**Kick-off: small pneumatic two-jaw parallel gripper**

Builders of pick-and-place cells need a small gripper for electronic and watch-sized parts. Their grippers stand side by side on light robot arms, so width and mass cost them cycle time. We expect to sell 3,000 a year.

**What it must do**
- Move each jaw 2 mm, both together, in 0.02 s a stroke.
- Grip with 34 N, both jaws together, at 6 bar. Withstand 8 bar.
- Carry a 0.17 kg part by friction (coefficient 0.1, safety factor 2).
- Take fingers that reach 25 mm below their mounting screw, without play at the tips, and a pull of 50 N along one finger.
- Leave at least 10 mm between the finger faces when open.

**Limits**
- At most 36 mm along the jaw travel, 18 mm deep and 38 mm high, at any jaw position, without hose fittings, switches and fingers.
- At most 45 g, on the same terms.
- Clean, dry indoor cells; IP30.

**What it must fit**
- Fingers: one M4 screw along the jaw travel, and two 1.5 mm pins on a diagonal about it, 6 mm apart across the finger and 4 mm along it.
- Robot plate: two M2 screws 12 mm apart across the jaw travel, and two 3 H7 seats on a diagonal, 8 mm apart along the travel and 4 mm across. Some users mount from the side instead, with two M2 screws right through, 8 mm apart.
- Air: M3 hose fittings, or straight from the plate, whose air holes will follow our drawing.
- Two smooth 4 mm inductive switches, range 0.8 mm, one for "open" and one for "closed".

**Cost and shop**
Works cost should stay under €120. We are a precision machining and grinding shop and buy in small mouldings. Our profile grinder takes no wheel under 6 mm in diameter. One fitter assembles each unit by hand, so there is no time for lapping pieces to each other.

---

**What 34 N at a long finger means**

Each jaw presses with 17 N. Two contacts at friction 0.1 hold 3.4 N, and a safety factor of 2 leaves 1.7 N, or 0.17 kg. The grip force and the payload are therefore one requirement.

The harder case is the finger. Its tip lies 25 mm below its screw, and the drive enters the jaw well above that. In my layout the two are up to 37 mm apart, so each guide takes 17 N × 37 mm = 0.63 Nm.

**Rollers, because sliding would eat the grip**

A plain sliding guide is the cheap choice. At the length limit, a jaw could be 32 mm long (36 less 2 mm of travel each way). Its end reactions would sit about 21 mm apart, at 30 N each. With friction 0.1 that costs 6 N of the 17 N, and a sliding fit also needs play. So the jaws run on preloaded crossed rollers, and can be 18 mm long.

Both jaws lie side by side in one steel channel, 11.2 mm wide. Each has two roller rows against its wall, 4.9 mm apart in height. A fifth row runs between the jaws. It lies at 3.3 mm, between the wall rows at 2.1 and 7.0 mm, so its push seats both rows and cannot tip a jaw. The upper row gets a quarter of it: (3.3 − 2.1) / 4.9.

Each row has six bought rollers, 1.5 × 1.4 mm, turned alternately by 90°. An adjustable gib would set the preload too, but adds pieces and screws to a 2.4 mm wall. The fitter instead picks a roller grade about 0.004 mm oversize. That suits the cost aim and needs no lapping.

**An oval piston above the jaws**

At 52% overall efficiency, 34 N of grip needs 65 N of push. At 6 bar that takes 109 mm². A round bore of that area is 11.8 mm across and would cut into the plate's M2 threads, whose edges lie 5 mm from the middle. The threads would then need a roof about 2 mm thicker, and at equal walls the block would be 2.8 mm deeper. An oval bore of 14 × 9 mm gives the same 65 N, passes between the threads, and fits a body 16 mm deep.

The efficiency is an estimate. Flank friction of 0.1 on a 45° wedge leaves 0.9 / 1.1 = 82%; seals and side faces take the rest.

**One hook instead of two levers**

Two bell cranks could turn the piston's motion into jaw travel, but they need two levers, two pivots and their fits. A single wedge hook does it with one piece, which the cost aim favours. Its head has a rib on each side, sloping opposite ways at 45°, in oblique slots in the jaws. Its 2.1 mm down close both jaws by as much, less up to 0.06 mm of play in the slots, and keep them in step.

A steeper wedge would grip harder. At 60° the piston would need 3.6 mm of travel, and both bore and jaw would grow by 1.5 mm. The grip doesn't call for that.

In closing, each rib bears on about 1.7 × 1.36 mm. With some 42 N normal to the flank, that is 18 N/mm², modest for hardened, greased steel. The opposed side forces try to twist the head, and its flat cheeks bear on the jaws to stop that.

**Steel where it rolls, aluminium where it holds air**

Housing, jaws and hook are 16MnCr5, milled (the hook's rod turned), case-hardened and ground. The cylinder block is 7075, milled and hard anodised, and the piston is 7075 too. At 3,000 a year, machining from bar needs no casting tools.

The 6 mm wheel shapes the housing. Its wall raceways stop 0.5 mm short of the port end, so from 7 mm past the middle both flanks fall back by 0.1 mm and the wheel runs out there. The rows enter from the other end, over ramps.

The jaws are one part number, the second turned half round. Each has a tab 3.4 mm thick and 9 mm wide for the finger. The tab reaches under the other jaw, so only 4.4 mm of its width joins its own. Counting just the 2.6 mm of thickness under the jaw's full body, 17 N × 29 mm gives about 100 N/mm², and 133 N/mm² at 8 bar. Whether that is low enough isn't shown until the notch at the root and fatigue are worked out.

The cages (PA6), end holders (PA6-GF30) and sensor bracket (acetal) are mouldings. The rod bush is turned phosphor bronze, and the two centring sleeves are turned and ground stainless steel.

**Air in, and a seal that never rubs over a port**

The upper port closes the jaws, so the full piston face works for the grip. The lower port opens into a mouth 0.3 mm wider a side than the bore. In assembly the piston seal passes it unsqueezed and then climbs a 30° ramp; in use it stays above both. The closing duct enters above the seal's travel.

At 105 mm/s (2.1 mm in 0.02 s) the piston needs 109 mm² × 105 mm/s = 11.4 cm³/s. Through the 1 mm duct that is 14.5 m/s, and twice that at the start of closing, while the disc still covers half of the duct. Neither should throttle it much.

Two M2 inlets in the end face serve direct feed and come plugged. All three seals are stock nitrile O-rings. The piston's boss stops on the bore's roof when open, and its hub on the rod bush when closed.

At 8 bar the joint is pushed apart by at most 178 mm² × 0.8 N/mm² = 142 N. That is 71 N for each M1.6 screw, or 56 N/mm². With a 50 N finger pull all on one of them, it is 121 N, or 95 N/mm².

**Sensing on a screw head**

The switches are inductive, so they need moving metal to sense, and steel gives them their full range. Each end holder is fixed by an M2 steel screw, and a boss carries the screw's head outward. At one end of the jaws, the two heads move below the bracket. The front switch sees the front jaw open; the rear one sees the rear jaw closed. One clamp screw holds both. The switches bring their own leads, so the gripper has no wiring.

**Building it and opening it again**

1. Press the bush into the housing with sealant; fit rod seal and dowels.
2. Lay the jaws on the hook with the middle row between them, and push the set up into the channel.
3. Slide in the lower wall rows, then the upper ones. Only the last goes in under load.
4. Screw on the end holders, which keep the cages in.
5. Set the piston on the rod and press in the cross pin.
6. Add body seal, block and screws, then plugs, sleeves and bracket.

The piston seal is reached by lifting the block. The rod seal is not: the jaws must come out first.

**Check against the brief**

- Travel: 2.04 mm at the drawn sizes, for 2 mm asked. The ribs have 0.04 mm of play across their 45° slots, which takes up to 0.04 × √2 = 0.06 mm from each jaw's stroke, so 2 mm of piston travel would fall short by that much. The piston is therefore low enough, boss and disc alike, to move 2.1 mm, which leaves 2.1 − 0.06 = 2.04 mm. The extra 0.1 mm lies at the open end, in the 0.4 mm free above the hook's head, and the jaws open wider, which helps both switches. Only 0.04 mm is left for errors in bore depth, piston height, bush flange and the ribs' play, so their tolerances must be set before this counts as met. Stroke time: to be tested.
- Grip of 34 N and payload of 0.17 kg: to be tested, since both rest on the 52%. There is no reserve: at a lower efficiency the bore must grow.
- 8 bar: not shown yet. The screws' 95 N/mm² with the finger pull leaves out their preload; strength class and tightening torque must be chosen, and the total compared with the yield strength. Tightness to be tested.
- 25 mm fingers without play, and 50 N pull: to be tested on the preloaded guide, after working out whether 0.63 Nm unloads its end rollers.
- Finger gap: met, 11.3 mm open against 10 mm.
- Size: met. 32.1 mm long with the jaws closed, over clamp screw and holder screw; 16 mm deep; 34.2 mm high over the sleeves. The limits are 36, 18 and 38 mm.
- Mass: met, 38 g of the 45 g allowed.
- IP30: met once both M3 ports hold a fitting or a plug. The largest openings left, the raceway mouths, are smaller than 2.5 mm; fine dust gets in.
- Fingers, plate, side mounting and air: met as given, with M4 and pins 6 × 4 mm apart; M2 12 mm apart and 3 H7 seats 8 × 4 mm apart; 2.2 mm through holes 8 mm apart; M3 ports and M2 inlets.
- Switches: seats met; clean switching to be tested.
- Cost: not costed; a works costing against the €120 is due before release. One hook, one jaw part, graded rollers and stock O-rings serve it.

A weak spot I don't accept without a warning:
- The wedge doesn't lock, so a part drops if air fails, unless the user adds a pressure-holding valve. The instructions say so on their first page, and call for the valve wherever a falling part could do harm; how long such a valve holds a part has to be tested.

Weak spots that stay open:
- Only 0.84 mm of steel is left between a jaw's slot and its upper raceway, and 0.8 mm behind the housing's raceways at the flutes. The case depth must keep both from hardening through, and their stresses have to be calculated.
- The open jaw's screw head ends 0.2 mm short of the front switch's axis, so that switch must be set close, about 0.2 mm above it. The rear switch still overlaps its screw head by 1.1 mm when the jaws are open, so it must be set high enough to drop out. If no setting works, the bracket's bores or the holders' bosses must change.

design.py (build123d, millimetres) builds the pieces and their assembly, and ends with product, the parts list, where each made piece names the folder of its shop programs. Its other words: bodies: what moves as one, the first standing still; joins: how the copies of a body hold; joints: a tree, each at 0 in the pose drawn; stops: copies that meet at the end of a range; loops: pins that close a linkage; couples: gears, screws, belts and cables; cables: drawn only; order: each copy with the way it comes from, and how far; show: about six seconds of the product at work; stands: false if it is held, hung or bolted down; mounted: what a wall, door or bench holds; along: threaded on before the wire is fixed; part_of: the larger machine; yearly: how many are made in a year; spec: the ratings, loads, sizes and flows of such a product; drives: what moves each axis; tools: tool points with their payload.

FILE: design.py
"""Miniature pneumatic parallel gripper: oval piston, wedge hook, two jaws on crossed rollers. Drawn 0.1 mm short of fully open, jaws down."""

import math

from build123d import *


# Stroke and supply
STROKE = 2.0  # of the piston and of each jaw, from the drawn place
OVERTRAVEL = 0.1  # the piston's open stop lies this far beyond the drawn place, to make up for the ribs' play in their slots
WEDGE_ANGLE = 45
BAR, MOST_BAR = 6, 8
STROKE_SECONDS = 0.02
GRIP_NEWTONS, PULL_NEWTONS, PAYLOAD_KG = 34, 50, 0.17  # both jaws together, along a finger, workpiece

# Metric threads: pitch and tap drill
M1_6, M2, M3, M4 = 1.6, 2, 3, 4
PITCH = {M1_6: 0.35, M2: 0.4, M3: 0.5, M4: 0.7}
TAP_DRILL = {M1_6: 1.25, M2: 1.6, M3: 2.5, M4: 3.3}
SCREW_HEAD = {M1_6: 3.0, M2: 3.8}
DRILL_POINT = 140
EDGE = 0.2  # broken edges
LEAD_IN = 0.3
SEAL_RAMP = 30  # degrees, wherever a seal is pushed onto its seat
DRAFT = 0.5  # degrees, on moulded pieces

# Guide housing; heights from its underside
BODY_W, BODY_D, HOUSING_H = 20.0, 16.0, 12.8
CORNER = 0.3
CHANNEL_W, CHANNEL_H = 11.2, 8.8
RIM_OUT, RIM_IN = 1.0, 0.7  # chamfers along the walls
FLUTES, FLUTE_PITCH, FLUTE_W, FLUTE_H, FLUTE_DEPTH = 4, 5.0, 3.4, 7.4, 0.7
FLUTE_CORNER, FLUTE_FILLET, FLUTE_RIM = 1.5, 0.5, 0.15
MOUNT_D, MOUNT_SINK, MOUNT_PITCH, MOUNT_Z = 2.2, 2.7, 8.0, 10.5  # side mounting, for M2 screws
HOOK_ROOM_W, HOOK_ROOM_D, HOOK_ROOM_Z, HOOK_ROOM_R = 4.6, 8.0, 10.0, 1.1
BUSH_SEAT = 4.5  # H7
FACE_GROOVE_R, FACE_GROOVE_W, FACE_GROOVE_DEPTH = 5.55, 1.1, 0.6
CORNER_X, CORNER_Y = 7.7, 5.7  # body screws on one diagonal, dowels on the other
BODY_SCREWS = [(CORNER_X, CORNER_Y), (-CORNER_X, -CORNER_Y)]
DOWELS = [(CORNER_X, -CORNER_Y), (-CORNER_X, CORNER_Y)]
DOWEL_D, DOWEL_L, DOWEL_SEAT = 2.0, 4.0, 2.2
DOWEL_DRILL, DOWEL_DRILL_DEPTH = 1.8, 2.7
BODY_THREAD_DEPTH = 2.6

# Rod bush; heights from the body joint
ROD_BORE, BUSH_PRESS = 3.0, 0.02  # pressing it in takes up half of the rod's play
BUSH_FLANGE_D, BUSH_H = 6.5, 2.4
ROD_GROOVE_D, ROD_GROOVE_W, ROD_GROOVE_Z = 4.6, 1.2, 1.0  # leaves lands of 3 below the seal and 0.8 above it
BUSH_SHANK = HOUSING_H - HOOK_ROOM_Z

# Crossed rollers; heights from the housing's underside
ROLLER_D, ROLLER_L, ROLLERS, ROLLER_PITCH = 1.5, 1.4, 6, 1.95
PRELOAD, ROLLER_EDGE = 0.004, 0.1  # the roller grade is chosen this much oversize
RACE_GAP = 0.6  # between the two faces that a row runs in
WALL_ROWS, MIDDLE_ROW = (2.1, 7.0), 3.3  # the middle row lies well between the others, so a jaw can't tip
RACE_END = 7.0  # of the wall raceways at the port end; the end holders keep the last roller below 6.6
RUN_OUT_END, RUN_OUT_R, RUN_OUT_PAST = 9.5, 1.0, 0.1  # beyond it both flanks fall back, so that a wheel of 6 runs out
RAMP_L, RAMP_DEPTH = 0.8, 0.2  # lead-in at each open end of a raceway
RELIEF_W, RELIEF_PAST, RELIEF_R = 0.4, 0.1, 3.0  # grinding relief at the root of each raceway
CAGE_H, CAGE_T, CAGE_R, CAGE_BAR = 3.0, 0.5, 0.3, 1.25  # the square bar lies in the grooves, its two rails in the gap
CAGE_CREEP = 0.2  # all that the end holders leave a cage at either end of the stroke; the overtravel takes 0.05 of it from a wall cage at the open end
CAGE_KEY_L, CAGE_KEY_H = 1.4, 0.4  # on a wall cage, for its gate; the wrong way up it meets the jaw's lip or the channel's roof
NEST_D, WINDOW_L, WINDOW_H = 1.54, 1.42, 2.1  # a roller snaps through the window into its nest
ROW_Y = (CHANNEL_W - RACE_GAP) / 2
VEE = ROLLER_D / math.sqrt(2)  # from a row's centre to the root of its groove

# Base jaw; heights from its underside
JAW_L, JAW_H = 18.0, 8.6
JAW_IN, JAW_OUT, LIP_H = 0.1, 5.5, 0.5  # the lip closes the channel from below
TAB_T, TAB_W, TAB_H, TAB_GAP = 3.4, 9.0, 8.2, 0.6
TAB_CORNER, TAB_TIP, TAB_ROOT = 0.5, 0.3, 0.5
FINGER_THREAD, FINGER_SINK, FINGER_Z = M4, 4.6, -4.2  # finger face: M4 and two 1.5 pins
PIN_D, PIN_SINK, PIN_Y, PIN_Z = 1.5, 1.7, 3.0, 2.0  # H7, for ISO 2338 pins
TAB_X = (TAB_T - JAW_L) / 2
PIN_HOLES = [(-PIN_Y, FINGER_Z - PIN_Z), (PIN_Y, FINGER_Z + PIN_Z)]
SLOT_W, SLOT_DEPTH, SLOT_LAND, SLOT_R = 2.6, 3.3, 0.2, 0.5
SLOT_REBATE = 0.2  # along both edges of the slot; clears the corner that the wheel leaves at the rib's root
REBATE_W = SLOT_W + 2 * SLOT_REBATE
POCKET_PLAY, POCKET_R = 0.3, 0.8  # round the hook's head
END_THREAD_DEPTH = 2.8
GATE_ROOM_D, GATE_ROOM_DEPTH = TAP_DRILL[M2], 0.7  # for the vestige of the end holder's gate, which stands 0.5 at most

# End holder
HOLDER_W, HOLDER_H, HOLDER_R = 5.3, 8.0, 0.3  # 0.2 clear of its neighbour and of the wall
HOLDER_T = 0.8
BOSS_W, BOSS_H, BOSS_OUT, BOSS_R = 5.2, 3.7, 1.9, 0.4
HOLDER_HOLE = 2.2
HOLDER_GATE_DROP = 2.6  # its gate lies on the back, this far below the screw
EJECTOR_D, EJECTOR_DEPTH, EJECTOR_Z = 1.6, 0.05, 2.8
HOLDER_Y, HOLDER_Z = 2.75, 4.7
PLATE_DROP = HOLDER_Z - LIP_H - HOLDER_H / 2  # the plate stands on the jaw's lip, which keeps it from turning
END_SCREW_L = 5

# Wedge hook; heights from the middle of its head
HEAD_W, HEAD_H = 4.0, 2.6
HEAD_D, HOOK_D = 3.2, 6.4  # over its cheeks, over its ribs
RIB_DROP = 0.3  # the ribs cross the rod's axis below the head's middle
SLIDE_PLAY = 0.04
ROD_PLAY, SPIGOT_PLAY = 0.03, 0.02  # in the bush, in the piston
HOOK_Z = 8.3  # above the housing's underside as drawn; 0.1 more when fully open
ROD_D = ROD_BORE - ROD_PLAY
RIB_W = SLOT_W - SLIDE_PLAY
CHEEK_Y = HEAD_D / 2 + SLIDE_PLAY

# Cylinder block; heights from the body joint
BLOCK_W, BLOCK_D, BLOCK_H = 19.8, 15.8, 12.0
BORE_L, BORE_W, BORE_DEPTH = 14.0, 9.0, 9.8
MOUTH_OUT, MOUTH_H = 0.3, 4.4  # the bore is this much wider to above the lower port, so the seal passes it unsqueezed
PORT, PORT_SINK = M3, 3.3  # M3 air fittings
CLOSE_PORT, OPEN_PORT = (-4.5, 8.5), (-1.0, 2.8)
PORT_DEPTH, DUCT_D, DUCT_AT, DUCT_DEPTH = 3.0, 1.0, (-4.1, 9.1), 6.4  # the closing duct enters above the seal's travel
SCREW_CLEAR, HEAD_CLEAR, HEAD_SINK = 1.8, 3.2, 2.0  # for M1.6 socket screws
BODY_SCREW_L = 12
FIXINGS, FIXING_DEPTH = [(0, 6.0), (0, -6.0)], 3.0  # end mounting, M2
SLEEVES = [(4.0, 2.0), (-4.0, -2.0)]
SLEEVE_D, SLEEVE_BORE, SLEEVE_L, SLEEVE_SEAT = 3.0, 2.1, 2.6, 1.4
SLEEVE_PLAY, SLEEVE_EDGE = 0.005, 0.1  # h6 in H7
# Direct air feed, M2: the face is flat for 5 across round each inlet, for an O-ring 2 x 1 in the mounting plate's recess of 4
CLOSE_INLET, OPEN_INLET = (4.0, -2.6), (-5.5, 5.2)
INLET_DEPTH, PLUG_L = 2.6, 2
NOTCH_D, NOTCH_W, NOTCH_Z, NOTCH_AT = 7.0, 1.0, 2.4, (-3.9, 2.4)  # joins the opening inlet to the bore's wide mouth

# Piston; heights from the end of its hub
PISTON_PLAY = 0.3  # the rod's play in its bush and the hook's twist between the jaws take 0.1 of the 0.15 a side
HUB_D, DISC_H = 5.5, 2.6
DISC_Z, PISTON_H = MOUTH_H - BUSH_H, BORE_DEPTH - STROKE - OVERTRAVEL - BUSH_H  # the disc stays above the lower port and its fitting
PISTON_GROOVE_W, PISTON_GROOVE_DEPTH = 1.3, 0.65
PILOT_D, PILOT_DEPTH, PILOT_SINK = 2.5, 3.4, 3.1  # blind, so no air passes from chamber to chamber
CROSS_PIN_D, CROSS_PIN_L, CROSS_PIN_Z = 1.2, 5.0, 1.3  # holds the piston on the rod and clocks the oval
PISTON_CORD, ROD_CORD, FACE_CORD = 1.0, 1.0, 0.8

# Sensor bracket; from the middle of the face that bears on the block
BRACKET_T, BRACKET_W, BRACKET_H, BRACKET_EDGE = 6.7, 14.8, 7.7, 0.4
BRACKET_Z = 4.8  # above the body joint
SENSOR_D, SENSOR_X, SENSOR_Y = 4.0, -3.8, 3.4  # for 4 mm inductive switches; the strap springs up to 0.1 either way
FRONT_SENSOR_X = -3.3  # over the front jaw's screw head when open; the rear switch lies further out, over the rear jaw's when closed
SLIT_W, SLIT_BLEND = 1.0, 1.0
BRACKET_SCREW_L, BRACKET_FLANGE, BRACKET_THREAD_DEPTH = 2.5, 0.7, 2.6
BRACKET_HEAD, BRACKET_HEAD_CLEAR = (2.8, 0.5), 3.0  # low enough to stay clear of the switches
PEG_D, PEG_L, PEG_Z, PEG_HOLE, PEG_HOLE_DEPTH = 1.5, 1.0, 2.4, 1.8, 1.2  # lets the bracket on only one way up
CLAMP_D, CLAMP_PITCH, CLAMP_SCREW_L, CLAMP_HEAD = 1.4, 0.5, 6, (2.5, 0.8)
CLAMP_PILOT, CLAMP_CLEAR, CLAMP_SEAT_D, CLAMP_SEAT = 1.1, 1.6, 2.7, 0.2

# Levels above the jaw tips
GUIDE_Z = TAB_H
JOINT_Z = GUIDE_Z + HOUSING_H
TOP_Z = JOINT_Z + BLOCK_H
PISTON_Z = JOINT_Z + BUSH_H + STROKE
ROD_SHOULDER = PISTON_Z - GUIDE_Z - HOOK_Z
ROD_TOP = ROD_SHOULDER + PILOT_DEPTH
RACE_L = JAW_L - 2 * HOLDER_T
WALL_CAGE_L = RACE_L - STROKE / 2 - 2 * CAGE_CREEP  # a wall row falls behind its jaw by half the stroke
MIDDLE_CAGE_L = RACE_L - 2 * STROKE - 2 * CAGE_CREEP  # the middle row stays put while both jaws move
POCKET_W, POCKET_H = (size + STROKE + 2 * POCKET_PLAY for size in (HEAD_W, HEAD_H))  # round the head's whole travel in the jaw
POCKET_AT = (-STROKE / 2, HOOK_Z - STROKE / 2)
ROLLER_X = [(k - (ROLLERS - 1) / 2) * ROLLER_PITCH for k in range(ROLLERS)]
CROSSED = [Location((x, 0, 0), (45 * (-1) ** k, 0, 0)) for k, x in enumerate(ROLLER_X)]
DOWN = (Align.CENTER, Align.CENTER, Align.MAX)
UP = (Align.CENTER, Align.CENTER, Align.MIN)


def drill_depth(d, depth):
    """How deep the tap drill's full diameter goes for a blind thread of that depth."""
    return math.ceil(20 * (depth + 1.55 * PITCH[d])) / 20


def point_length(d):
    return d / 2 / math.tan(math.radians(DRILL_POINT / 2))


def ramp_length(rise):
    """How long a seal's lead-in is for that rise a side."""
    return rise / math.tan(math.radians(SEAL_RAMP))


def drilled(d, depth, flat=False):
    """A blind hole down from z = 0, with its drill point."""
    with BuildPart(mode=Mode.PRIVATE) as hole:
        Cylinder(d / 2, depth, align=DOWN)
        if not flat:
            with Locations((0, 0, -depth)):
                Cone(0, d / 2, point_length(d), align=DOWN)
    return hole.part


def sunk(d):
    """A 90 degree countersink of that diameter, down from z = 0."""
    with BuildPart(mode=Mode.PRIVATE) as sink:
        Cone(0, d / 2, d / 2, align=DOWN)
    return sink.part


def tapped(d, depth, sink=None, flat=False):
    """A blind tapped hole down from z = 0: countersink, thread and the tap drill beyond it."""
    with BuildPart(mode=Mode.PRIVATE) as hole:
        add(drilled(TAP_DRILL[d], drill_depth(d, depth), flat))
        Cylinder(d / 2, depth, align=DOWN)
        add(sunk(sink or d + EDGE))
    return hole.part


def side(x, y=0.0, z=0.0, way=1):
    """The plane through that point which looks along +x or -x."""
    return Plane((x, y, z), z_dir=(way, 0, 0))


def race_mouth():
    """The ramps on which rollers enter a raceway, down from z = 0 about the row's centre."""
    with BuildPart(mode=Mode.PRIVATE) as mouth:
        with BuildSketch():
            RegularPolygon(VEE + RAMP_DEPTH, 4)
        with BuildSketch(Plane.XY.offset(-2 * RAMP_L)):
            RegularPolygon(VEE - RAMP_DEPTH, 4)
        loft()
    return mouth.part


def make_guide_housing():
    """Steel U-section: raceways in both walls, rod bush in the floor, body seal on the joint face."""
    wall = CHANNEL_W / 2
    with BuildPart() as housing:
        with BuildSketch() as plan:
            Rectangle(BODY_W, BODY_D)
            chamfer(plan.vertices(), CORNER)
        extrude(amount=HOUSING_H)
        chamfer(housing.edges().group_by(Axis.Z)[-1], EDGE)

        # Channel, and the chamfers along both walls
        with BuildSketch(Plane.YZ):
            Polygon((0, 0), (wall + RIM_IN, 0), (wall, RIM_IN), (wall, CHANNEL_H), (0, CHANNEL_H), align=None)
            Polygon((BODY_D / 2 - RIM_OUT, 0), (BODY_D / 2, 0), (BODY_D / 2, RIM_OUT), align=None)
            mirror(about=Plane.YZ)
        extrude(amount=BODY_W / 2, both=True, mode=Mode.SUBTRACT)

        # Flutes
        with BuildPart(mode=Mode.PRIVATE) as flute:
            with BuildSketch(Plane.XZ.offset(BODY_D / 2)):
                RectangleRounded(FLUTE_W, 2 * FLUTE_H, FLUTE_CORNER)
            extrude(amount=-FLUTE_DEPTH)
            fillet(flute.edges().group_by(Axis.Y)[-1], FLUTE_FILLET)
            for out in (FLUTE_RIM, -FLUTE_RIM):
                with BuildSketch(Plane.XZ.offset(BODY_D / 2 - FLUTE_RIM + out)):
                    RectangleRounded(FLUTE_W + 2 * out, 2 * (FLUTE_H + out), FLUTE_CORNER + out)
            loft()
        with PolarLocations(0, 2), GridLocations(FLUTE_PITCH, 0, FLUTES, 1):
            add(flute.part, mode=Mode.SUBTRACT)

        # Side mounting holes
        for face in (Plane.XZ, Plane.XZ.rotated((0, 0, 180))):
            with Locations(face.offset(BODY_D / 2)), Locations((0, MOUNT_Z)), GridLocations(MOUNT_PITCH, 0, 2, 1):
                CounterSinkHole(MOUNT_D / 2, MOUNT_SINK / 2, BODY_D / 2, 90)

        # Raceways: a lead-in at the bracket end, a run-out for the wheel at the port end
        first, last = RACE_END + RUN_OUT_R, RUN_OUT_END - RUN_OUT_R
        for way in (1, -1):
            for z in WALL_ROWS:
                flank = Plane((0, way * (ROW_Y + VEE), z), x_dir=(way, 0, 0), z_dir=(0, -way, -1))
                for start, end, past in ((-BODY_W, first, 0), (first, last, RUN_OUT_PAST)):
                    with BuildSketch(flank.offset(-past)):
                        with Locations((way * (start + end) / 2, RUN_OUT_R - past)):
                            SlotCenterToCenter(end - start, 2 * RUN_OUT_R)
                    extrude(amount=ROLLER_D + past, mode=Mode.SUBTRACT)
                with BuildSketch(Plane.XY.offset(z)):
                    with Locations(((RACE_END - BODY_W) / 2, way * (ROW_Y + VEE + RELIEF_PAST - RELIEF_R))):
                        SlotCenterToCenter(RACE_END + BODY_W, 2 * RELIEF_R)
                extrude(amount=RELIEF_W / 2, both=True, mode=Mode.SUBTRACT)
                with Locations(side(-BODY_W / 2, way * ROW_Y, z, -1)):
                    add(race_mouth(), mode=Mode.SUBTRACT)

        # Room for the hook
        with BuildSketch(Plane.XY.offset(CHANNEL_H)):
            RectangleRounded(HOOK_ROOM_W, HOOK_ROOM_D, HOOK_ROOM_R)
        extrude(amount=HOOK_ROOM_Z - CHANNEL_H, mode=Mode.SUBTRACT)

        # Joint face: seal groove, bush seat, screw threads and dowel seats
        joint = Plane.XY.offset(HOUSING_H)
        with BuildSketch(joint):
            SlotCenterToCenter(BORE_L - BORE_W, 2 * FACE_GROOVE_R + FACE_GROOVE_W)
            SlotCenterToCenter(BORE_L - BORE_W, 2 * FACE_GROOVE_R - FACE_GROOVE_W, mode=Mode.SUBTRACT)
        extrude(amount=-FACE_GROOVE_DEPTH, mode=Mode.SUBTRACT)
        with Locations(joint):
            CounterSinkHole(BUSH_SEAT / 2, BUSH_SEAT / 2 + LEAD_IN, BUSH_SHANK, 90)
            with Locations(*BODY_SCREWS):
                add(tapped(M1_6, BODY_THREAD_DEPTH), mode=Mode.SUBTRACT)
            with Locations(*DOWELS):
                add(dowel_seat(), mode=Mode.SUBTRACT)
    return housing.part


def dowel_seat():
    """A reamed blind hole down from z = 0, with its lead-in."""
    with BuildPart(mode=Mode.PRIVATE) as seat:
        add(drilled(DOWEL_DRILL, DOWEL_DRILL_DEPTH))
        Cylinder(DOWEL_D / 2, DOWEL_SEAT, align=DOWN)
        add(sunk(DOWEL_D + 2 * LEAD_IN))
    return seat.part


def make_rod_bush():
    """Pressed into the housing's floor with sealant: guides the rod, carries its seal and stops the piston"""
    with BuildPart() as bush:
        Cylinder((BUSH_SEAT + BUSH_PRESS) / 2, BUSH_SHANK, align=DOWN)
        Cylinder(BUSH_FLANGE_D / 2, BUSH_H, align=UP)
        chamfer(bush.edges().group_by(Axis.Z)[0] + bush.edges().group_by(Axis.Z)[-1], EDGE)
        with Locations(Plane((0, 0, -BUSH_SHANK), z_dir=(0, 0, -1))):
            CounterSinkHole(ROD_BORE / 2, ROD_BORE / 2 + EDGE, counter_sink_angle=90)
        with Locations((0, 0, ROD_GROOVE_Z)):
            Cylinder(ROD_GROOVE_D / 2, ROD_GROOVE_W, mode=Mode.SUBTRACT)
    return bush.part


def slot_corners(inset=0.0, width=SLOT_W):
    """The oblique slot in (x, z), that far inside its walls: down the upper flank, round the pocket's corner, up the lower flank."""
    slope = math.tan(math.radians(WEDGE_ANGLE))
    half = (width / 2 - inset) / math.cos(math.radians(WEDGE_ANGLE))
    upper, lower = HOOK_Z - RIB_DROP + half, HOOK_Z - RIB_DROP - half
    left, floor = POCKET_AT[0] - POCKET_W / 2 + inset, POCKET_AT[1] - POCKET_H / 2 + inset
    top = JAW_H + 1
    return [((top - upper) / slope, top), (left, upper + slope * left), (left, floor), ((floor - lower) / slope, floor), ((top - lower) / slope, top)]


def slot_mouth(width):
    """Where the upper flank ends in a land, short of a knife edge."""
    x, z = slot_corners(width=width)[0]
    return x - (z - JAW_H + SLOT_LAND) / math.tan(math.radians(WEDGE_ANGLE))


def make_base_jaw():
    """The front jaw, with its tab on the left. The rear jaw is the same piece, turned half round."""
    inner, outer, notch = -RACE_GAP / 2, RACE_GAP / 2 - ROW_Y, VEE - RACE_GAP / 2
    with BuildPart() as jaw:
        with BuildSketch(Plane.YZ):
            Polygon((-JAW_OUT, 0), (-JAW_IN, 0), (-JAW_IN, LIP_H), (inner, LIP_H), (inner, JAW_H),
                    (outer, JAW_H), (outer, LIP_H), (-JAW_OUT, LIP_H), align=None)
            with Locations((inner, MIDDLE_ROW), *[(outer, z) for z in WALL_ROWS]):  # raceways
                RegularPolygon(notch, 4, mode=Mode.SUBTRACT)
                Rectangle(2 * (notch + RELIEF_PAST), RELIEF_W, mode=Mode.SUBTRACT)
        extrude(amount=JAW_L / 2, both=True)

        # Tab, which blends into the underside and reaches under the other jaw
        with BuildPart() as tab:
            with BuildSketch() as plan:
                with Locations((TAB_X, 0)):
                    Rectangle(TAB_T, TAB_W)
                chamfer(plan.vertices(), TAB_CORNER)
            extrude(amount=-TAB_H)
            chamfer(tab.edges().group_by(Axis.Z)[0], TAB_TIP)
            root = tab.edges().group_by(Axis.Z)[-1]
            with Locations((TAB_X, 0, 0)):
                Box(2 * TAB_T, 2 * TAB_W, LIP_H, align=UP)
            fillet([edge for edge in tab.edges() if any((edge.center() - old.center()).length < 1e-6 for old in root)], TAB_ROOT)
            Box(JAW_L, 2 * JAW_OUT, TAB_H, align=DOWN, mode=Mode.INTERSECT)
            with Locations((TAB_X, -JAW_IN, 0)):
                Box(2 * TAB_T, TAB_W, TAB_GAP, align=(Align.CENTER, Align.MIN, Align.MAX), mode=Mode.SUBTRACT)

        for way in (1, -1):
            # Finger thread and pin holes
            face = TAB_X + way * TAB_T / 2
            with Locations(side(face, 0, FINGER_Z, way)):
                CounterSinkHole(FINGER_THREAD / 2, FINGER_SINK / 2, TAB_T, 90)
            with Locations(*[side(face, y, z, way) for y, z in PIN_HOLES]):
                CounterSinkHole(PIN_D / 2, PIN_SINK / 2, TAB_T, 90)

            # Seat and thread for the end holder
            with Locations((way * JAW_L / 2, 0, LIP_H)):
                Box(2 * HOLDER_T, CHANNEL_W, JAW_H, align=UP, mode=Mode.SUBTRACT)
            with Locations(side(way * RACE_L / 2, -HOLDER_Y, HOLDER_Z, way)):
                add(tapped(M2, END_THREAD_DEPTH, flat=True), mode=Mode.SUBTRACT)

            # Room for the holder's gate
            with Locations(side(way * RACE_L / 2, -HOLDER_Y, HOLDER_Z - HOLDER_GATE_DROP, way)):
                add(drilled(GATE_ROOM_D, GATE_ROOM_DEPTH, flat=True), mode=Mode.SUBTRACT)

            # Lead-ins of the raceways
            with Locations(*[side(way * RACE_L / 2, y, z, way) for y, z in ((0, MIDDLE_ROW), *[(-ROW_Y, z) for z in WALL_ROWS])]):
                add(race_mouth(), mode=Mode.SUBTRACT)

        # Pocket for the hook's head, and oblique slot for its rib with a rebate along both edges
        with BuildSketch(Plane.XZ):
            with Locations(POCKET_AT):
                RectangleRounded(POCKET_W, POCKET_H, POCKET_R)
        extrude(amount=CHEEK_Y, mode=Mode.SUBTRACT)
        for width, depth in ((SLOT_W, SLOT_DEPTH), (REBATE_W, CHEEK_Y + SLOT_REBATE)):
            with BuildSketch(Plane.XZ) as slot:
                Polygon(*slot_corners(width=width), align=None)
                fillet(slot.vertices().sort_by(Axis.Y)[:3], SLOT_R)
                with Locations((slot_mouth(width), JAW_H)):
                    Rectangle(2 * SLOT_LAND, 2 * SLOT_LAND, align=(Align.MIN, Align.CENTER))
            extrude(amount=depth, mode=Mode.SUBTRACT)
    return jaw.part


def make_wedge_hook():
    """Rod and head in one piece; the two ribs slope opposite ways"""
    with BuildPart() as hook:
        Box(HEAD_W, HEAD_D, HEAD_H)
        for face in (Plane.XZ, Plane.XZ.rotated((0, 0, 180))):
            with BuildSketch(face):
                Rectangle(HEAD_W, HEAD_H)
                with Locations((0, -RIB_DROP)):
                    Rectangle(2 * HEAD_W, RIB_W, rotation=WEDGE_ANGLE, mode=Mode.INTERSECT)
            extrude(amount=HOOK_D / 2)

        # Rod; its spigot is thinner than the rod seal's bore, so the cross hole never meets the seal
        spigot = (PILOT_D - SPIGOT_PLAY) / 2
        with BuildSketch(Plane.XZ):
            Polygon((0, 0), (ROD_D / 2, 0), (ROD_D / 2, ROD_SHOULDER), (spigot, ROD_SHOULDER + ramp_length(ROD_D / 2 - spigot)),
                    (spigot, ROD_TOP - LEAD_IN), (spigot - LEAD_IN, ROD_TOP), (0, ROD_TOP), align=None)
        revolve(axis=Axis.Z)
        with Locations((0, 0, ROD_SHOULDER + CROSS_PIN_Z)):
            Cylinder(CROSS_PIN_D / 2, ROD_D, rotation=(90, 0, 0), mode=Mode.SUBTRACT)
    return hook.part


def make_piston():
    """Oval piston, pinned to the rod; its hub and its boss are the two end stops"""
    with BuildPart() as piston:
        with BuildSketch(Plane.XY.offset(DISC_Z)):
            SlotOverall(BORE_L - PISTON_PLAY, BORE_W - PISTON_PLAY)
        extrude(amount=DISC_H)
        chamfer(piston.edges().group_by(Axis.Z)[0] + piston.edges().group_by(Axis.Z)[-1], EDGE)
        with BuildSketch(Plane.XY.offset(DISC_Z + DISC_H / 2)):
            SlotOverall(BORE_L, BORE_W)
            SlotCenterToCenter(BORE_L - BORE_W, BORE_W - PISTON_PLAY - 2 * PISTON_GROOVE_DEPTH, mode=Mode.SUBTRACT)
        extrude(amount=PISTON_GROOVE_W / 2, both=True, mode=Mode.SUBTRACT)
        Cylinder(HUB_D / 2, PISTON_H, align=UP)
        with Locations(Plane(Plane.XY.origin, z_dir=(0, 0, -1))):
            CounterSinkHole(PILOT_D / 2, PILOT_SINK / 2, PILOT_DEPTH, 2 * SEAL_RAMP)
        with Locations((0, 0, CROSS_PIN_Z)):
            Cylinder(CROSS_PIN_D / 2, BORE_W, rotation=(90, 0, 0), mode=Mode.SUBTRACT)
    return piston.part


def make_cylinder_block():
    """Blind oval bore, two side ports, and the end mounting face."""
    with BuildPart() as block:
        with BuildSketch() as plan:
            Rectangle(BLOCK_W, BLOCK_D)
            chamfer(plan.vertices(), CORNER)
        extrude(amount=BLOCK_H)
        with BuildSketch():
            SlotOverall(BORE_L, BORE_W)
        extrude(amount=BORE_DEPTH, mode=Mode.SUBTRACT)

        # The bore's wide mouth, and the ramp that squeezes the seal above the lower port
        with BuildSketch() as mouth:
            SlotOverall(BORE_L + 2 * MOUTH_OUT, BORE_W + 2 * MOUTH_OUT)
        extrude(amount=MOUTH_H, mode=Mode.SUBTRACT)
        with BuildSketch(Plane.XY.offset(MOUTH_H)):
            add(mouth.sketch)
        extrude(amount=2 * ramp_length(MOUTH_OUT), taper=SEAL_RAMP, mode=Mode.SUBTRACT)
        joint, end = block.faces().sort_by(Axis.Z)[0], block.faces().sort_by(Axis.Z)[-1]
        chamfer(joint.edges() + end.edges(), EDGE)

        # Side ports: the upper one closes the jaws, the lower one opens them
        with Locations(side(BLOCK_W / 2, *CLOSE_PORT)):
            add(tapped(PORT, PORT_DEPTH, PORT_SINK, flat=True), mode=Mode.SUBTRACT)
        with Locations(side(BLOCK_W / 2, *DUCT_AT)):
            add(drilled(DUCT_D, DUCT_DEPTH), mode=Mode.SUBTRACT)
        with Locations(side(BLOCK_W / 2, *OPEN_PORT)):
            CounterSinkHole(PORT / 2, PORT_SINK / 2, BLOCK_W / 2, 90)

        # End face: body screws, fixing threads, sleeve seats and direct air inlets
        with Locations((0, 0, BLOCK_H)):
            with Locations(*BODY_SCREWS):
                CounterBoreHole(SCREW_CLEAR / 2, HEAD_CLEAR / 2, HEAD_SINK)
            with Locations(*FIXINGS):
                add(tapped(M2, FIXING_DEPTH), mode=Mode.SUBTRACT)
            with Locations(*SLEEVES):
                Hole(SLEEVE_D / 2, SLEEVE_SEAT)
                Cone(SLEEVE_D / 2, SLEEVE_D / 2 + SLEEVE_EDGE, SLEEVE_EDGE, align=DOWN, mode=Mode.SUBTRACT)
            with Locations(CLOSE_INLET):
                CounterSinkHole(M2 / 2, (M2 + EDGE) / 2, BLOCK_H / 2, 90)
            with Locations(OPEN_INLET):
                add(tapped(M2, INLET_DEPTH), mode=Mode.SUBTRACT)
                add(drilled(DUCT_D, BLOCK_H - NOTCH_Z), mode=Mode.SUBTRACT)
        with Locations((*NOTCH_AT, NOTCH_Z)):
            Cylinder(NOTCH_D / 2, NOTCH_W, align=UP, mode=Mode.SUBTRACT)

        # Dowel seats, the bracket's threads and the hole for its peg
        with Locations(*[Plane((x, y, 0), z_dir=(0, 0, -1)) for x, y in DOWELS]):
            add(dowel_seat(), mode=Mode.SUBTRACT)
        with Locations(*[side(-BLOCK_W / 2, y, BRACKET_Z, -1) for y in (SENSOR_Y, -SENSOR_Y)]):
            add(tapped(M1_6, BRACKET_THREAD_DEPTH), mode=Mode.SUBTRACT)
        with Locations(side(-BLOCK_W / 2, 0, BRACKET_Z + PEG_Z, -1)):
            add([drilled(PEG_HOLE, PEG_HOLE_DEPTH), sunk(PEG_HOLE + 2 * LEAD_IN)], mode=Mode.SUBTRACT)
    return block.part


def make_end_holder():
    """Keeps the rollers from creeping out of a jaw's raceways; the boss carries the screw that the switches sense."""
    with BuildPart() as holder:
        with BuildSketch():
            with Locations((0, -PLATE_DROP)):
                RectangleRounded(HOLDER_W, HOLDER_H, HOLDER_R)
        extrude(amount=HOLDER_T)
        with BuildSketch(Plane.XY.offset(HOLDER_T)):
            RectangleRounded(BOSS_W, BOSS_H, BOSS_R)
        extrude(amount=BOSS_OUT, taper=DRAFT)
        fillet(holder.edges().group_by(Axis.Z)[-1], EDGE)
        Hole(HOLDER_HOLE / 2)
        with Locations((0, EJECTOR_Z, HOLDER_T), (0, -EJECTOR_Z, HOLDER_T)):
            Cylinder(EJECTOR_D / 2, EJECTOR_DEPTH, align=DOWN, mode=Mode.SUBTRACT)
    return holder.part


def switch_seats():
    """Both bores and the slit between them, seen from above."""
    with BuildSketch(mode=Mode.PRIVATE) as seats:
        with Locations((SENSOR_X, 0)):
            Rectangle(SLIT_W, 2 * SENSOR_Y)
        with Locations((FRONT_SENSOR_X, -SENSOR_Y), (SENSOR_X, SENSOR_Y)):
            Circle(SENSOR_D / 2)
        fillet(seats.vertices().filter_by(lambda corner: abs(corner.Y) < SENSOR_Y - SLIT_W), SLIT_BLEND)
    return seats.sketch


def make_sensor_bracket():
    """Two switch bores, joined by a slit; one screw bends the acetal strap onto both switches."""
    with BuildPart() as bracket:
        Box(BRACKET_T, BRACKET_W, BRACKET_H, align=(Align.MAX, Align.CENTER, Align.CENTER))
        draft(bracket.faces().filter_by(Axis.Y), Plane.XY.offset(BRACKET_H / 2), -DRAFT)
        chamfer(bracket.edges() - bracket.faces().sort_by(Axis.X)[-1].edges(), BRACKET_EDGE)
        extrude(switch_seats(), amount=BRACKET_H / 2, both=True, mode=Mode.SUBTRACT)

        # Fixing screws behind the bores, reached through the strap
        with Locations(*[side(-BRACKET_T, y, 0, -1) for y in (SENSOR_Y, -SENSOR_Y)]):
            CounterBoreHole(SCREW_CLEAR / 2, BRACKET_HEAD_CLEAR / 2, BRACKET_T - BRACKET_FLANGE)

        # Clamp screw: clear in the strap, forms its thread behind the slit
        with Locations(side(-BRACKET_T, way=-1)):
            CounterBoreHole(CLAMP_CLEAR / 2, CLAMP_SEAT_D / 2, CLAMP_SEAT, BRACKET_T + SENSOR_X)
            Hole(CLAMP_PILOT / 2)

        # Peg on the back
        with Locations(side(0, 0, PEG_Z)):
            Cylinder(PEG_D / 2, PEG_L, align=UP)
        chamfer(bracket.edges().group_by(Axis.X)[-1], EDGE)
    return bracket.part


def roller_cage(length, nose=0.0):
    """Moulded cage. Its nests wrap the rollers and keep them crossed, its rails hold them endwise, and the bar takes the push"""
    with BuildPart() as cage:
        with BuildSketch():
            RectangleRounded(length, CAGE_H, CAGE_R)
        extrude(amount=CAGE_T / 2, both=True)
        with BuildPart() as bar:
            Box(length, CAGE_BAR, CAGE_BAR, rotation=(45, 0, 0))
            if nose:
                chamfer(bar.edges() - bar.edges().filter_by(Axis.X), nose)
        with Locations(*CROSSED):
            Cylinder(NEST_D / 2, ROLLER_L, mode=Mode.SUBTRACT)
        with GridLocations(ROLLER_PITCH, 0, ROLLERS, 1):
            Box(WINDOW_L, WINDOW_H, 2 * VEE, mode=Mode.SUBTRACT)
    return cage.part


def make_roller_cage():
    """For the wall rows; its long, pointed ends meet the end holders before a roller leaves the ground track."""
    with BuildPart() as cage:
        add(roller_cage(WALL_CAGE_L, LEAD_IN))

        # Key, which carries the gate and goes in only toward the other row
        with BuildSketch():
            with Locations((0, CAGE_H / 2)):
                RectangleRounded(CAGE_KEY_L, 2 * CAGE_KEY_H, CAGE_R)
        extrude(amount=CAGE_T / 2, both=True)
    return cage.part


def make_middle_cage():
    """For the row between the jaws."""
    return roller_cage(MIDDLE_CAGE_L)


def make_centring_sleeve():
    """Lies in the end face, and locates the gripper in a 3 H7 seat of the mounting plate"""
    with BuildPart() as sleeve:
        Cylinder((SLEEVE_D - SLEEVE_PLAY) / 2, SLEEVE_L, align=UP)
        chamfer(sleeve.edges().filter_by(GeomType.CIRCLE), SLEEVE_EDGE)
        Hole(SLEEVE_BORE / 2)
    return sleeve.part


# Bought parts

def make_roller():
    with BuildPart() as roller:
        Cylinder((ROLLER_D + PRELOAD) / 2, ROLLER_L)
        chamfer(roller.edges().filter_by(GeomType.CIRCLE), ROLLER_EDGE)
    return roller.part


def oval_ring(radius, cord):
    """An O-ring as it lies round the oval, with its centre line at that radius."""
    half = (BORE_L - BORE_W) / 2
    with BuildPart() as ring:
        with BuildSketch(Plane.YZ.offset(half)) as section:
            with Locations((-radius, 0)):
                Circle(cord / 2)
        revolve(axis=Axis((half, 0, 0), (0, 0, 1)), revolution_arc=180)
        extrude(section.sketch, amount=-2 * half)
        add(ring.part.rotate(Axis.Z, 180))
    return ring.part


def make_piston_seal():
    return oval_ring((BORE_W - PISTON_PLAY / 2 - PISTON_GROOVE_DEPTH) / 2, PISTON_CORD)


def make_body_seal():
    return oval_ring(FACE_GROOVE_R, FACE_CORD)


def make_rod_seal():
    """A stock O-ring; the bush has no room for a stock four-lobed ring"""
    with BuildPart() as seal:
        Torus((ROD_D + ROD_GROOVE_D) / 4, ROD_CORD / 2)
    return seal.part


def hex_socket(across, depth):
    with BuildPart(mode=Mode.PRIVATE) as socket:
        with BuildSketch():
            RegularPolygon(across / 2, 6, major_radius=False)
        extrude(amount=-depth)
    return socket.part


def cap_screw(d, length):
    """ISO 4762."""
    with BuildPart() as screw:
        Cylinder(SCREW_HEAD[d] / 2, d, align=UP)
        fillet(screw.edges().group_by(Axis.Z)[-1], d / 8)
        Cylinder(d / 2, length, align=DOWN)
        chamfer(screw.edges().group_by(Axis.Z)[0], d / 8)
        with Locations((0, 0, d)):
            add(hex_socket(1.5, 0.55 * d), mode=Mode.SUBTRACT)
            add(sunk(1.85), mode=Mode.SUBTRACT)
    return screw.part


def pan_screw(d, length, head_d, head_h):
    """Miniature pan head with a cross recess, JCIS 10-70."""
    with BuildPart() as screw:
        Cylinder(head_d / 2, head_h, align=UP)
        fillet(screw.edges().group_by(Axis.Z)[-1], EDGE)
        Cylinder(d / 2, length, align=DOWN)
        chamfer(screw.edges().group_by(Axis.Z)[0], EDGE)
        with Locations((0, 0, head_h)), PolarLocations(0, 2, angular_range=180):
            Box(head_d / 2, d / 4, 0.8 * head_h, align=DOWN, mode=Mode.SUBTRACT)
    return screw.part


def make_port_plug():
    """ISO 4026."""
    with BuildPart() as plug:
        Cylinder(M2 / 2, PLUG_L, align=DOWN)
        chamfer(plug.edges().group_by(Axis.Z)[0], 0.25)
        add(hex_socket(0.9, 0.8), mode=Mode.SUBTRACT)
    return plug.part


def make_dowel():
    """ISO 2338, m6 in H7 seats, shut in between the two halves of the body."""
    with BuildPart() as dowel:
        Cylinder(DOWEL_D / 2, DOWEL_L, align=UP)
        chamfer(dowel.edges().filter_by(GeomType.CIRCLE), EDGE)
    return dowel.part


def make_piston_pin():
    """ISO 8750 coiled spring pin, as it sits in its hole; it is 0.1 thicker when free."""
    with BuildPart() as pin:
        Cylinder(CROSS_PIN_D / 2, CROSS_PIN_L)
        chamfer(pin.edges().filter_by(GeomType.CIRCLE), CROSS_PIN_D / 12)
        Hole(CROSS_PIN_D / 3)
    return pin.part

# Places: the front jaw, then the rear one; at half stroke each wall cage lies in the middle of its jaw
JAWS = [Location((0, 0, GUIDE_Z), (0, 0, turn)) for turn in (0, 180)]
HOLDERS = [jaw * Plane((way * RACE_L / 2, -HOLDER_Y, HOLDER_Z), (0, way, 0), (way, 0, 0)).location
           for jaw in JAWS for way in (1, -1)]
ROWS = [jaw * Location((STROKE / 4, -ROW_Y, z), (90, 0, 0)) for jaw in JAWS for z in WALL_ROWS]
ROWS.append(Location((0, 0, GUIDE_Z + MIDDLE_ROW), (90, 0, 0)))
KEYED_ROWS = [row * Rot(turn, 0, 0) for row, turn in zip(ROWS, (0, 180) * len(JAWS))]  # the keys of a wall's two cages face each other
ROLLER_PLACES = [row * place for row in ROWS for place in CROSSED]
BRACKET = Location((-BLOCK_W / 2, 0, JOINT_Z + BRACKET_Z))

if __name__ == "__main__":
    jaw, holder, cage, roller = make_base_jaw(), make_end_holder(), make_roller_cage(), make_roller()
    end_screw, body_screw = cap_screw(M2, END_SCREW_L), cap_screw(M1_6, BODY_SCREW_L)
    bracket_screw, clamp_screw = pan_screw(M1_6, BRACKET_SCREW_L, *BRACKET_HEAD), pan_screw(CLAMP_D, CLAMP_SCREW_L, *CLAMP_HEAD)
    dowel, plug, sleeve = make_dowel(), make_port_plug(), make_centring_sleeve()
    assembly = Compound(children=[
        Location((0, 0, GUIDE_Z)) * make_guide_housing(),  # Guide housing-1
        Location((0, 0, JOINT_Z)) * make_cylinder_block(),  # Cylinder block-1
        *[place * jaw for place in JAWS],  # Base jaw
        *[place * holder for place in HOLDERS],  # End holder
        *[place * Location((0, 0, HOLDER_T + BOSS_OUT)) * end_screw for place in HOLDERS],  # Holder screw
        *[row * cage for row in KEYED_ROWS],  # Roller cage
        ROWS[-1] * make_middle_cage(),  # Middle cage-1
        *[place * roller for place in ROLLER_PLACES],  # Roller
        Location((0, 0, GUIDE_Z + HOOK_Z)) * make_wedge_hook(),  # Wedge hook-1
        Location((0, 0, PISTON_Z)) * make_piston(),  # Piston-1
        Location((0, 0, PISTON_Z + CROSS_PIN_Z), (90, 0, 0)) * make_piston_pin(),  # Piston pin-1
        Location((0, 0, PISTON_Z + DISC_Z + DISC_H / 2)) * make_piston_seal(),  # Piston seal-1
        Location((0, 0, JOINT_Z)) * make_rod_bush(),  # Rod bush-1
        Location((0, 0, JOINT_Z + ROD_GROOVE_Z)) * make_rod_seal(),  # Rod seal-1
        Location((0, 0, JOINT_Z - FACE_GROOVE_DEPTH / 2)) * make_body_seal(),  # Body seal-1
        *[Location((x, y, JOINT_Z - DOWEL_SEAT)) * dowel for x, y in DOWELS],  # Dowel
        *[Location((x, y, TOP_Z - HEAD_SINK)) * body_screw for x, y in BODY_SCREWS],  # Body screw
        *[Location((x, y, TOP_Z)) * plug for x, y in (CLOSE_INLET, OPEN_INLET)],  # Port plug
        *[Location((x, y, TOP_Z - SLEEVE_SEAT)) * sleeve for x, y in SLEEVES],  # Centring sleeve
        BRACKET * make_sensor_bracket(),  # Sensor bracket-1
        *[BRACKET * Location((-BRACKET_FLANGE, y, 0), (0, -90, 0)) * bracket_screw for y in (SENSOR_Y, -SENSOR_Y)],  # Bracket screw
        BRACKET * Location((CLAMP_SEAT - BRACKET_T, 0, 0), (0, -90, 0)) * clamp_screw,  # Clamp screw-1
    ])


PISTON_AREA = (BORE_L - BORE_W) * BORE_W + math.pi * BORE_W**2 / 4
PUSH_NEWTONS = round(PISTON_AREA * BAR / 10)
ABOVE, BELOW, LEFT, RIGHT, FRONT, REAR = [0, 0, 1], [0, 0, -1], [-1, 0, 0], [1, 0, 0], [0, -1, 0], [0, 1, 0]
RIB_Y, RIB_Z, SLOT_SLOPE = (HEAD_D + HOOK_D) / 4, GUIDE_Z + HOOK_Z - RIB_DROP, math.tan(math.radians(WEDGE_ANGLE))
FINGER_AT = [TAB_X + TAB_T / 2, 0, GUIDE_Z + FINGER_Z]
CAGE_ROOM = (RACE_L - MIDDLE_CAGE_L) / 2
CAGES = [*[f"Roller cage-{k}" for k in range(1, len(ROWS))], "Middle cage-1"]
WALL_CAGES = {1: ("front jaw", "Base jaw-1", RIGHT), 2: ("front jaw", "Base jaw-1", RIGHT), 3: ("rear jaw", "Base jaw-2", LEFT), 4: ("rear jaw", "Base jaw-2", LEFT)}
MIDDLE_CAGE = 5


def copies(name, first, last):
    return [f"{name}-{k}" for k in range(first, last + 1)]


def in_cage(cage_number):
    """The numbers of that cage's rollers."""
    return range((cage_number - 1) * ROLLERS + 1, cage_number * ROLLERS + 1)


def filled(cage_number):
    """The rollers are snapped into their cage, and the row is then handled as one."""
    return {"group": f"row {cage_number}", "steps": [{"put": [CAGES[cage_number - 1]]}, {"put": [f"Roller-{k}" for k in in_cage(cage_number)], "from": FRONT, "travel": 3}]}


def cage_slide(cage_number, way, travel):
    return {"name": f"cage {cage_number}", "type": "slide", "on": "body", "moves": f"cage {cage_number}",
            "at": list(ROWS[cage_number - 1].position), "axis": way, "range": travel}


def roller_hinge(k):
    place = ROLLER_PLACES[k - 1]
    return {"name": f"roller {k}", "type": "hinge", "on": f"cage {(k - 1) // ROLLERS + 1}", "moves": f"roller {k}",
            "at": list(place.position), "axis": list(place.z_axis.direction)}


def rolling(cage_number):
    """The rollers of a wall row roll between jaw and wall, and carry their cage half as far as the jaw goes."""
    joint, jaw_copy, _ = WALL_CAGES[cage_number]
    rolls = {"drive": joint, "friction": True, "planet": True}
    return [{"follows": f"cage {cage_number}", "ratio": 0.5, "between": [f"Roller-{in_cage(cage_number)[0]}", "Guide housing-1"], **rolls},
            *[{"follows": f"roller {k}", "ratio": -(-1) ** k * math.degrees(1 / ROLLER_D), "between": [f"Roller-{k}", jaw_copy], **rolls} for k in in_cage(cage_number)]]


def air_way(port, chamber_z):
    """From the mouth of a side port into its chamber."""
    return {"of": "air", "bar": BAR, "in": [BLOCK_W / 2 - 1, port[0], JOINT_Z + port[1]], "out": [BORE_L / 2 - 2, 0, chamber_z], "bore": 0.6}


product = {
    "name": "Pneumatic two-jaw parallel gripper",
    "yearly": 3000,
    "part_of": "pick-and-place robot",
    "stands": False,
    "mounted": ["Cylinder block-1"],
    "pieces": {
        "Guide housing": {"folder": "guide_housing", "material": "case-hardening steel 16MnCr5", "finish": "#4d5456 blackened steel"},
        "Cylinder block": {"folder": "cylinder_block", "material": "aluminium 7075-T6", "finish": "#b5a488 anodised aluminium"},
        "Base jaw": {"folder": "base_jaw", "material": "case-hardening steel 16MnCr5", "finish": "#4d5456 blackened steel"},
        "Wedge hook": {"folder": "wedge_hook", "material": "case-hardening steel 16MnCr5", "finish": "steel"},
        "Piston": {"folder": "piston", "material": "aluminium 7075-T6", "finish": "aluminium"},
        "End holder": {"folder": "end_holder", "material": "PA6-GF30", "finish": "#303236 plastic"},
        "Sensor bracket": {"folder": "sensor_bracket", "material": "acetal (POM)", "finish": "#373d3c plastic"},
        "Roller cage": {"folder": "roller_cage", "material": "PA6", "finish": "#e8e2d0 plastic"},
        "Middle cage": {"folder": "middle_cage", "material": "PA6", "finish": "#e8e2d0 plastic"},
        "Rod bush": {"folder": "rod_bush", "material": "phosphor bronze", "finish": "bronze"},
        "Centring sleeve": {"folder": "centring_sleeve", "material": "stainless steel 303", "finish": "stainless steel"},
        "Roller": {"bought": "bearing roller 1.5 x 1.4, 60 HRC", "material": "bearing steel 100Cr6", "finish": "steel"},
        "Piston seal": {"bought": "O-ring 10 x 1 NBR 70", "material": "rubber NBR", "finish": "black rubber"},
        "Body seal": {"bought": "O-ring 13.5 x 0.8 NBR 70", "material": "rubber NBR", "finish": "black rubber"},
        "Rod seal": {"bought": "O-ring 2.8 x 1 NBR 70", "material": "rubber NBR", "finish": "black rubber"},
        "Holder screw": {"bought": f"ISO4762 M2x{END_SCREW_L}", "material": "bolt steel 23MnB4", "finish": "nickel"},  # magnetic steel, as the switches' target
        "Body screw": {"bought": f"ISO4762 M1.6x{BODY_SCREW_L}"},
        "Piston pin": {"bought": f"ISO 8750 coiled spring pin {CROSS_PIN_D:g} x {CROSS_PIN_L:g}", "material": "spring steel", "finish": "steel"},
        "Clamp screw": {"bought": f"thread-forming screw for plastics {CLAMP_D}x{CLAMP_SCREW_L}, JCIS type 3 pan head", "material": "stainless steel 304", "finish": "stainless steel",
                        "threads": [{"male": True, "d": CLAMP_D, "pitch": -CLAMP_PITCH, "from": [0, 0, 0], "to": [0, 0, -CLAMP_SCREW_L]}]},
        "Bracket screw": {"bought": f"JCIS 10-70 type 2 pan head screw M1.6x{BRACKET_SCREW_L}", "material": "stainless steel 304", "finish": "stainless steel",
                          "threads": [{"male": True, "d": M1_6, "pitch": PITCH[M1_6], "from": [0, 0, 0], "to": [0, 0, -BRACKET_SCREW_L]}]},
        "Port plug": {"bought": f"ISO4026 M2x{PLUG_L}"},
        "Dowel": {"bought": f"ISO2338 {DOWEL_D:g}x{DOWEL_L:g}"},
    },
    "bodies": {
        "body": ["Guide housing-1", "Cylinder block-1"],
        "piston": ["Piston-1", "Piston seal-1", "Piston pin-1", "Wedge hook-1"],
        "front jaw": ["Base jaw-1", *copies("End holder", 1, 2), *copies("Holder screw", 1, 2)],
        "rear jaw": ["Base jaw-2", *copies("End holder", 3, 4), *copies("Holder screw", 3, 4)],
        **{f"cage {k}": [cage_copy] for k, cage_copy in enumerate(CAGES, 1)},
        **{f"roller {k}": [f"Roller-{k}"] for k in range(1, len(ROLLER_PLACES) + 1)},
    },
    "joins": [
        *[[sleeve_copy, "Cylinder block-1", "rests"] for sleeve_copy in copies("Centring sleeve", 1, 2)],  # until the mounting plate shuts them in
        ["Rod bush-1", "Guide housing-1", "press"],
        ["Piston pin-1", "Piston-1", "press"],
        ["Piston pin-1", "Wedge hook-1", "press"],
        # Medium-strength threadlocker, which lets go for service
        *[[plug_copy, "Cylinder block-1", "glue"] for plug_copy in copies("Port plug", 1, 2)],
        *[[screw_copy, "Cylinder block-1", "glue"] for screw_copy in copies("Bracket screw", 1, 2)],
        *[[screw_copy, "Guide housing-1", "glue"] for screw_copy in copies("Body screw", 1, 2)],
        *[[f"Holder screw-{k}", f"Base jaw-{(k + 1) // 2}", "glue"] for k in range(1, len(HOLDERS) + 1)],
    ],
    "joints": [
        {"name": "piston", "type": "slide", "on": "body", "moves": "piston", "at": [0, 0, JOINT_Z], "axis": BELOW, "range": [-OVERTRAVEL, STROKE]},
        {"name": "front jaw", "type": "slide", "on": "body", "moves": "front jaw", "at": [0, -HOLDER_Y, GUIDE_Z + HOLDER_Z], "axis": RIGHT, "range": [-OVERTRAVEL, STROKE]},
        {"name": "rear jaw", "type": "slide", "on": "body", "moves": "rear jaw", "at": [0, HOLDER_Y, GUIDE_Z + HOLDER_Z], "axis": LEFT, "range": [-OVERTRAVEL, STROKE]},
        *[cage_slide(k, way, [-OVERTRAVEL / 2, STROKE / 2]) for k, (_, _, way) in WALL_CAGES.items()],
        cage_slide(MIDDLE_CAGE, RIGHT, [-CAGE_ROOM, CAGE_ROOM]),  # it stays put; with the jaws shut, the holders leave it only 0.2 each way
        *[roller_hinge(k) for k in range(1, len(ROLLER_PLACES) + 1)],
    ],
    # The oversize rollers spring the housing's walls apart, which press back with about 100 N; the rollers only guide, and pass no drive.
    "couples": [couple for k in WALL_CAGES for couple in rolling(k)],
    "loops": [
        {"between": ["front jaw", "piston"], "type": "slot", "at": [0, -RIB_Y, RIB_Z], "axis": REAR, "along": [1, 0, SLOT_SLOPE]},
        {"between": ["rear jaw", "piston"], "type": "slot", "at": [0, RIB_Y, RIB_Z], "axis": REAR, "along": [-1, 0, SLOT_SLOPE]},
    ],
    "stops": [
        {"joint": "piston", "at": -OVERTRAVEL, "between": ["Piston-1", "Cylinder block-1"]},
        {"joint": "piston", "at": STROKE, "between": ["Piston-1", "Rod bush-1"]},
    ],
    "drives": [{"joint": "piston", "by": ["Cylinder block-1", "Piston-1"], "rated": PUSH_NEWTONS,
                "peak": round(PISTON_AREA * MOST_BAR / 10), "speed": (STROKE + OVERTRAVEL) / STROKE_SECONDS, "brake": False}],
    "tools": [{"on": "Base jaw-1", "at": [0, 0, GUIDE_Z + FINGER_Z], "payload_kg": PAYLOAD_KG}],
    # Supply: air at 6 bar (2 to 8) from an outside 5/2 valve, 0.44 cm3 a cycle; the upper M3 port closes, the lower one opens.
    # For direct feed the M2 plugs come out of the end face, and the user plugs both side ports.
    # The gripper has no electric part. Hoses and the two 24 V switches for the bracket are the user's, and bring their own leads.
    "cables": [],
    "order": [
        {"put": ["Guide housing-1"]},
        {"put": ["Rod bush-1"], "from": ABOVE, "travel": 5},
        {"put": ["Rod seal-1"], "from": ABOVE, "travel": 5},
        {"put": copies("Dowel", 1, 2), "from": ABOVE, "travel": 5},
        filled(MIDDLE_CAGE),
        {"group": "jaw set", "steps": [
            {"put": ["Wedge hook-1"]},
            {"put": ["Base jaw-1"], "from": FRONT, "travel": 10},
            {"put": [f"@row {MIDDLE_CAGE}"], "from": REAR, "travel": 10},
            {"put": ["Base jaw-2"], "from": REAR, "travel": 15},
        ]},
        {"put": ["@jaw set"], "from": BELOW, "travel": 25},
        # Lower rows first. Only the last row goes in under load: it takes a quarter of the preload, and slides up its ramps with 8 N
        *[step for row in (1, 3, 2, 4) for step in (filled(row), {"put": [f"@row {row}"], "from": LEFT, "travel": 22})],
        *[{"put": [f"{name}-{k}"], "from": way, "travel": 10}
          for k, way in enumerate((RIGHT, LEFT, LEFT, RIGHT), 1) for name in ("End holder", "Holder screw")],
        {"group": "piston", "steps": [{"put": ["Piston-1"]}, {"put": ["Piston seal-1"], "from": ABOVE, "travel": 5}]},
        {"put": ["@piston"], "from": ABOVE, "travel": 8},
        {"put": ["Piston pin-1"], "from": FRONT, "travel": 12},
        {"put": ["Body seal-1"], "from": ABOVE, "travel": 12},
        {"put": ["Cylinder block-1"], "from": ABOVE, "travel": 12},
        {"put": copies("Body screw", 1, 2), "from": ABOVE, "travel": 16},
        {"put": copies("Port plug", 1, 2), "from": ABOVE, "travel": 5},
        {"put": copies("Centring sleeve", 1, 2), "from": ABOVE, "travel": 5},
        {"put": ["Sensor bracket-1"], "from": LEFT, "travel": 10},
        {"put": copies("Bracket screw", 1, 2), "from": LEFT, "travel": 12},
        {"put": ["Clamp screw-1"], "from": LEFT, "travel": 10},
    ],
    "show": [
        {"move": {"piston": STROKE}, "seconds": 1.5},
        {"move": {"piston": STROKE}, "seconds": 0.6},
        {"move": {"piston": -OVERTRAVEL}, "seconds": 1.5},
        *[{"move": {"piston": end}, "seconds": 0.6} for end in (STROKE, -OVERTRAVEL, STROKE, -OVERTRAVEL)],
    ],
    "spec": {
        "grams": 38,
        "size": [None, BODY_D, TOP_Z + SLEEVE_L - SLEEVE_SEAT],
        "ip": 30,
        "mates": [["Cylinder block-1", "M3"], ["Cylinder block-1", "M2"], ["Base jaw-1", "M4"], ["Guide housing-1", f"holes {MOUNT_PITCH:g}"]],
        # Each jaw takes half of the push; seals, wedge flanks and cheeks use up 48% of it
        "work": [{"drive": "piston", "by": "fluid", "out": jaw_joint, "travel": STROKE, "newtons": GRIP_NEWTONS / 2, "rated": PUSH_NEWTONS / 2}
                 for jaw_joint in ("front jaw", "rear jaw")],
        "loads": [
            {"in": "Cylinder block-1", "bar": MOST_BAR},
            {"on": "Base jaw-1", "newtons": GRIP_NEWTONS / 2, "way": LEFT, "at": FINGER_AT},
            {"on": "Base jaw-1", "newtons": PULL_NEWTONS, "way": BELOW, "at": FINGER_AT},
        ],
        "flows": [air_way(CLOSE_PORT, JOINT_Z + BORE_DEPTH - 0.35), air_way(OPEN_PORT, JOINT_Z + STROKE)],
    },
}
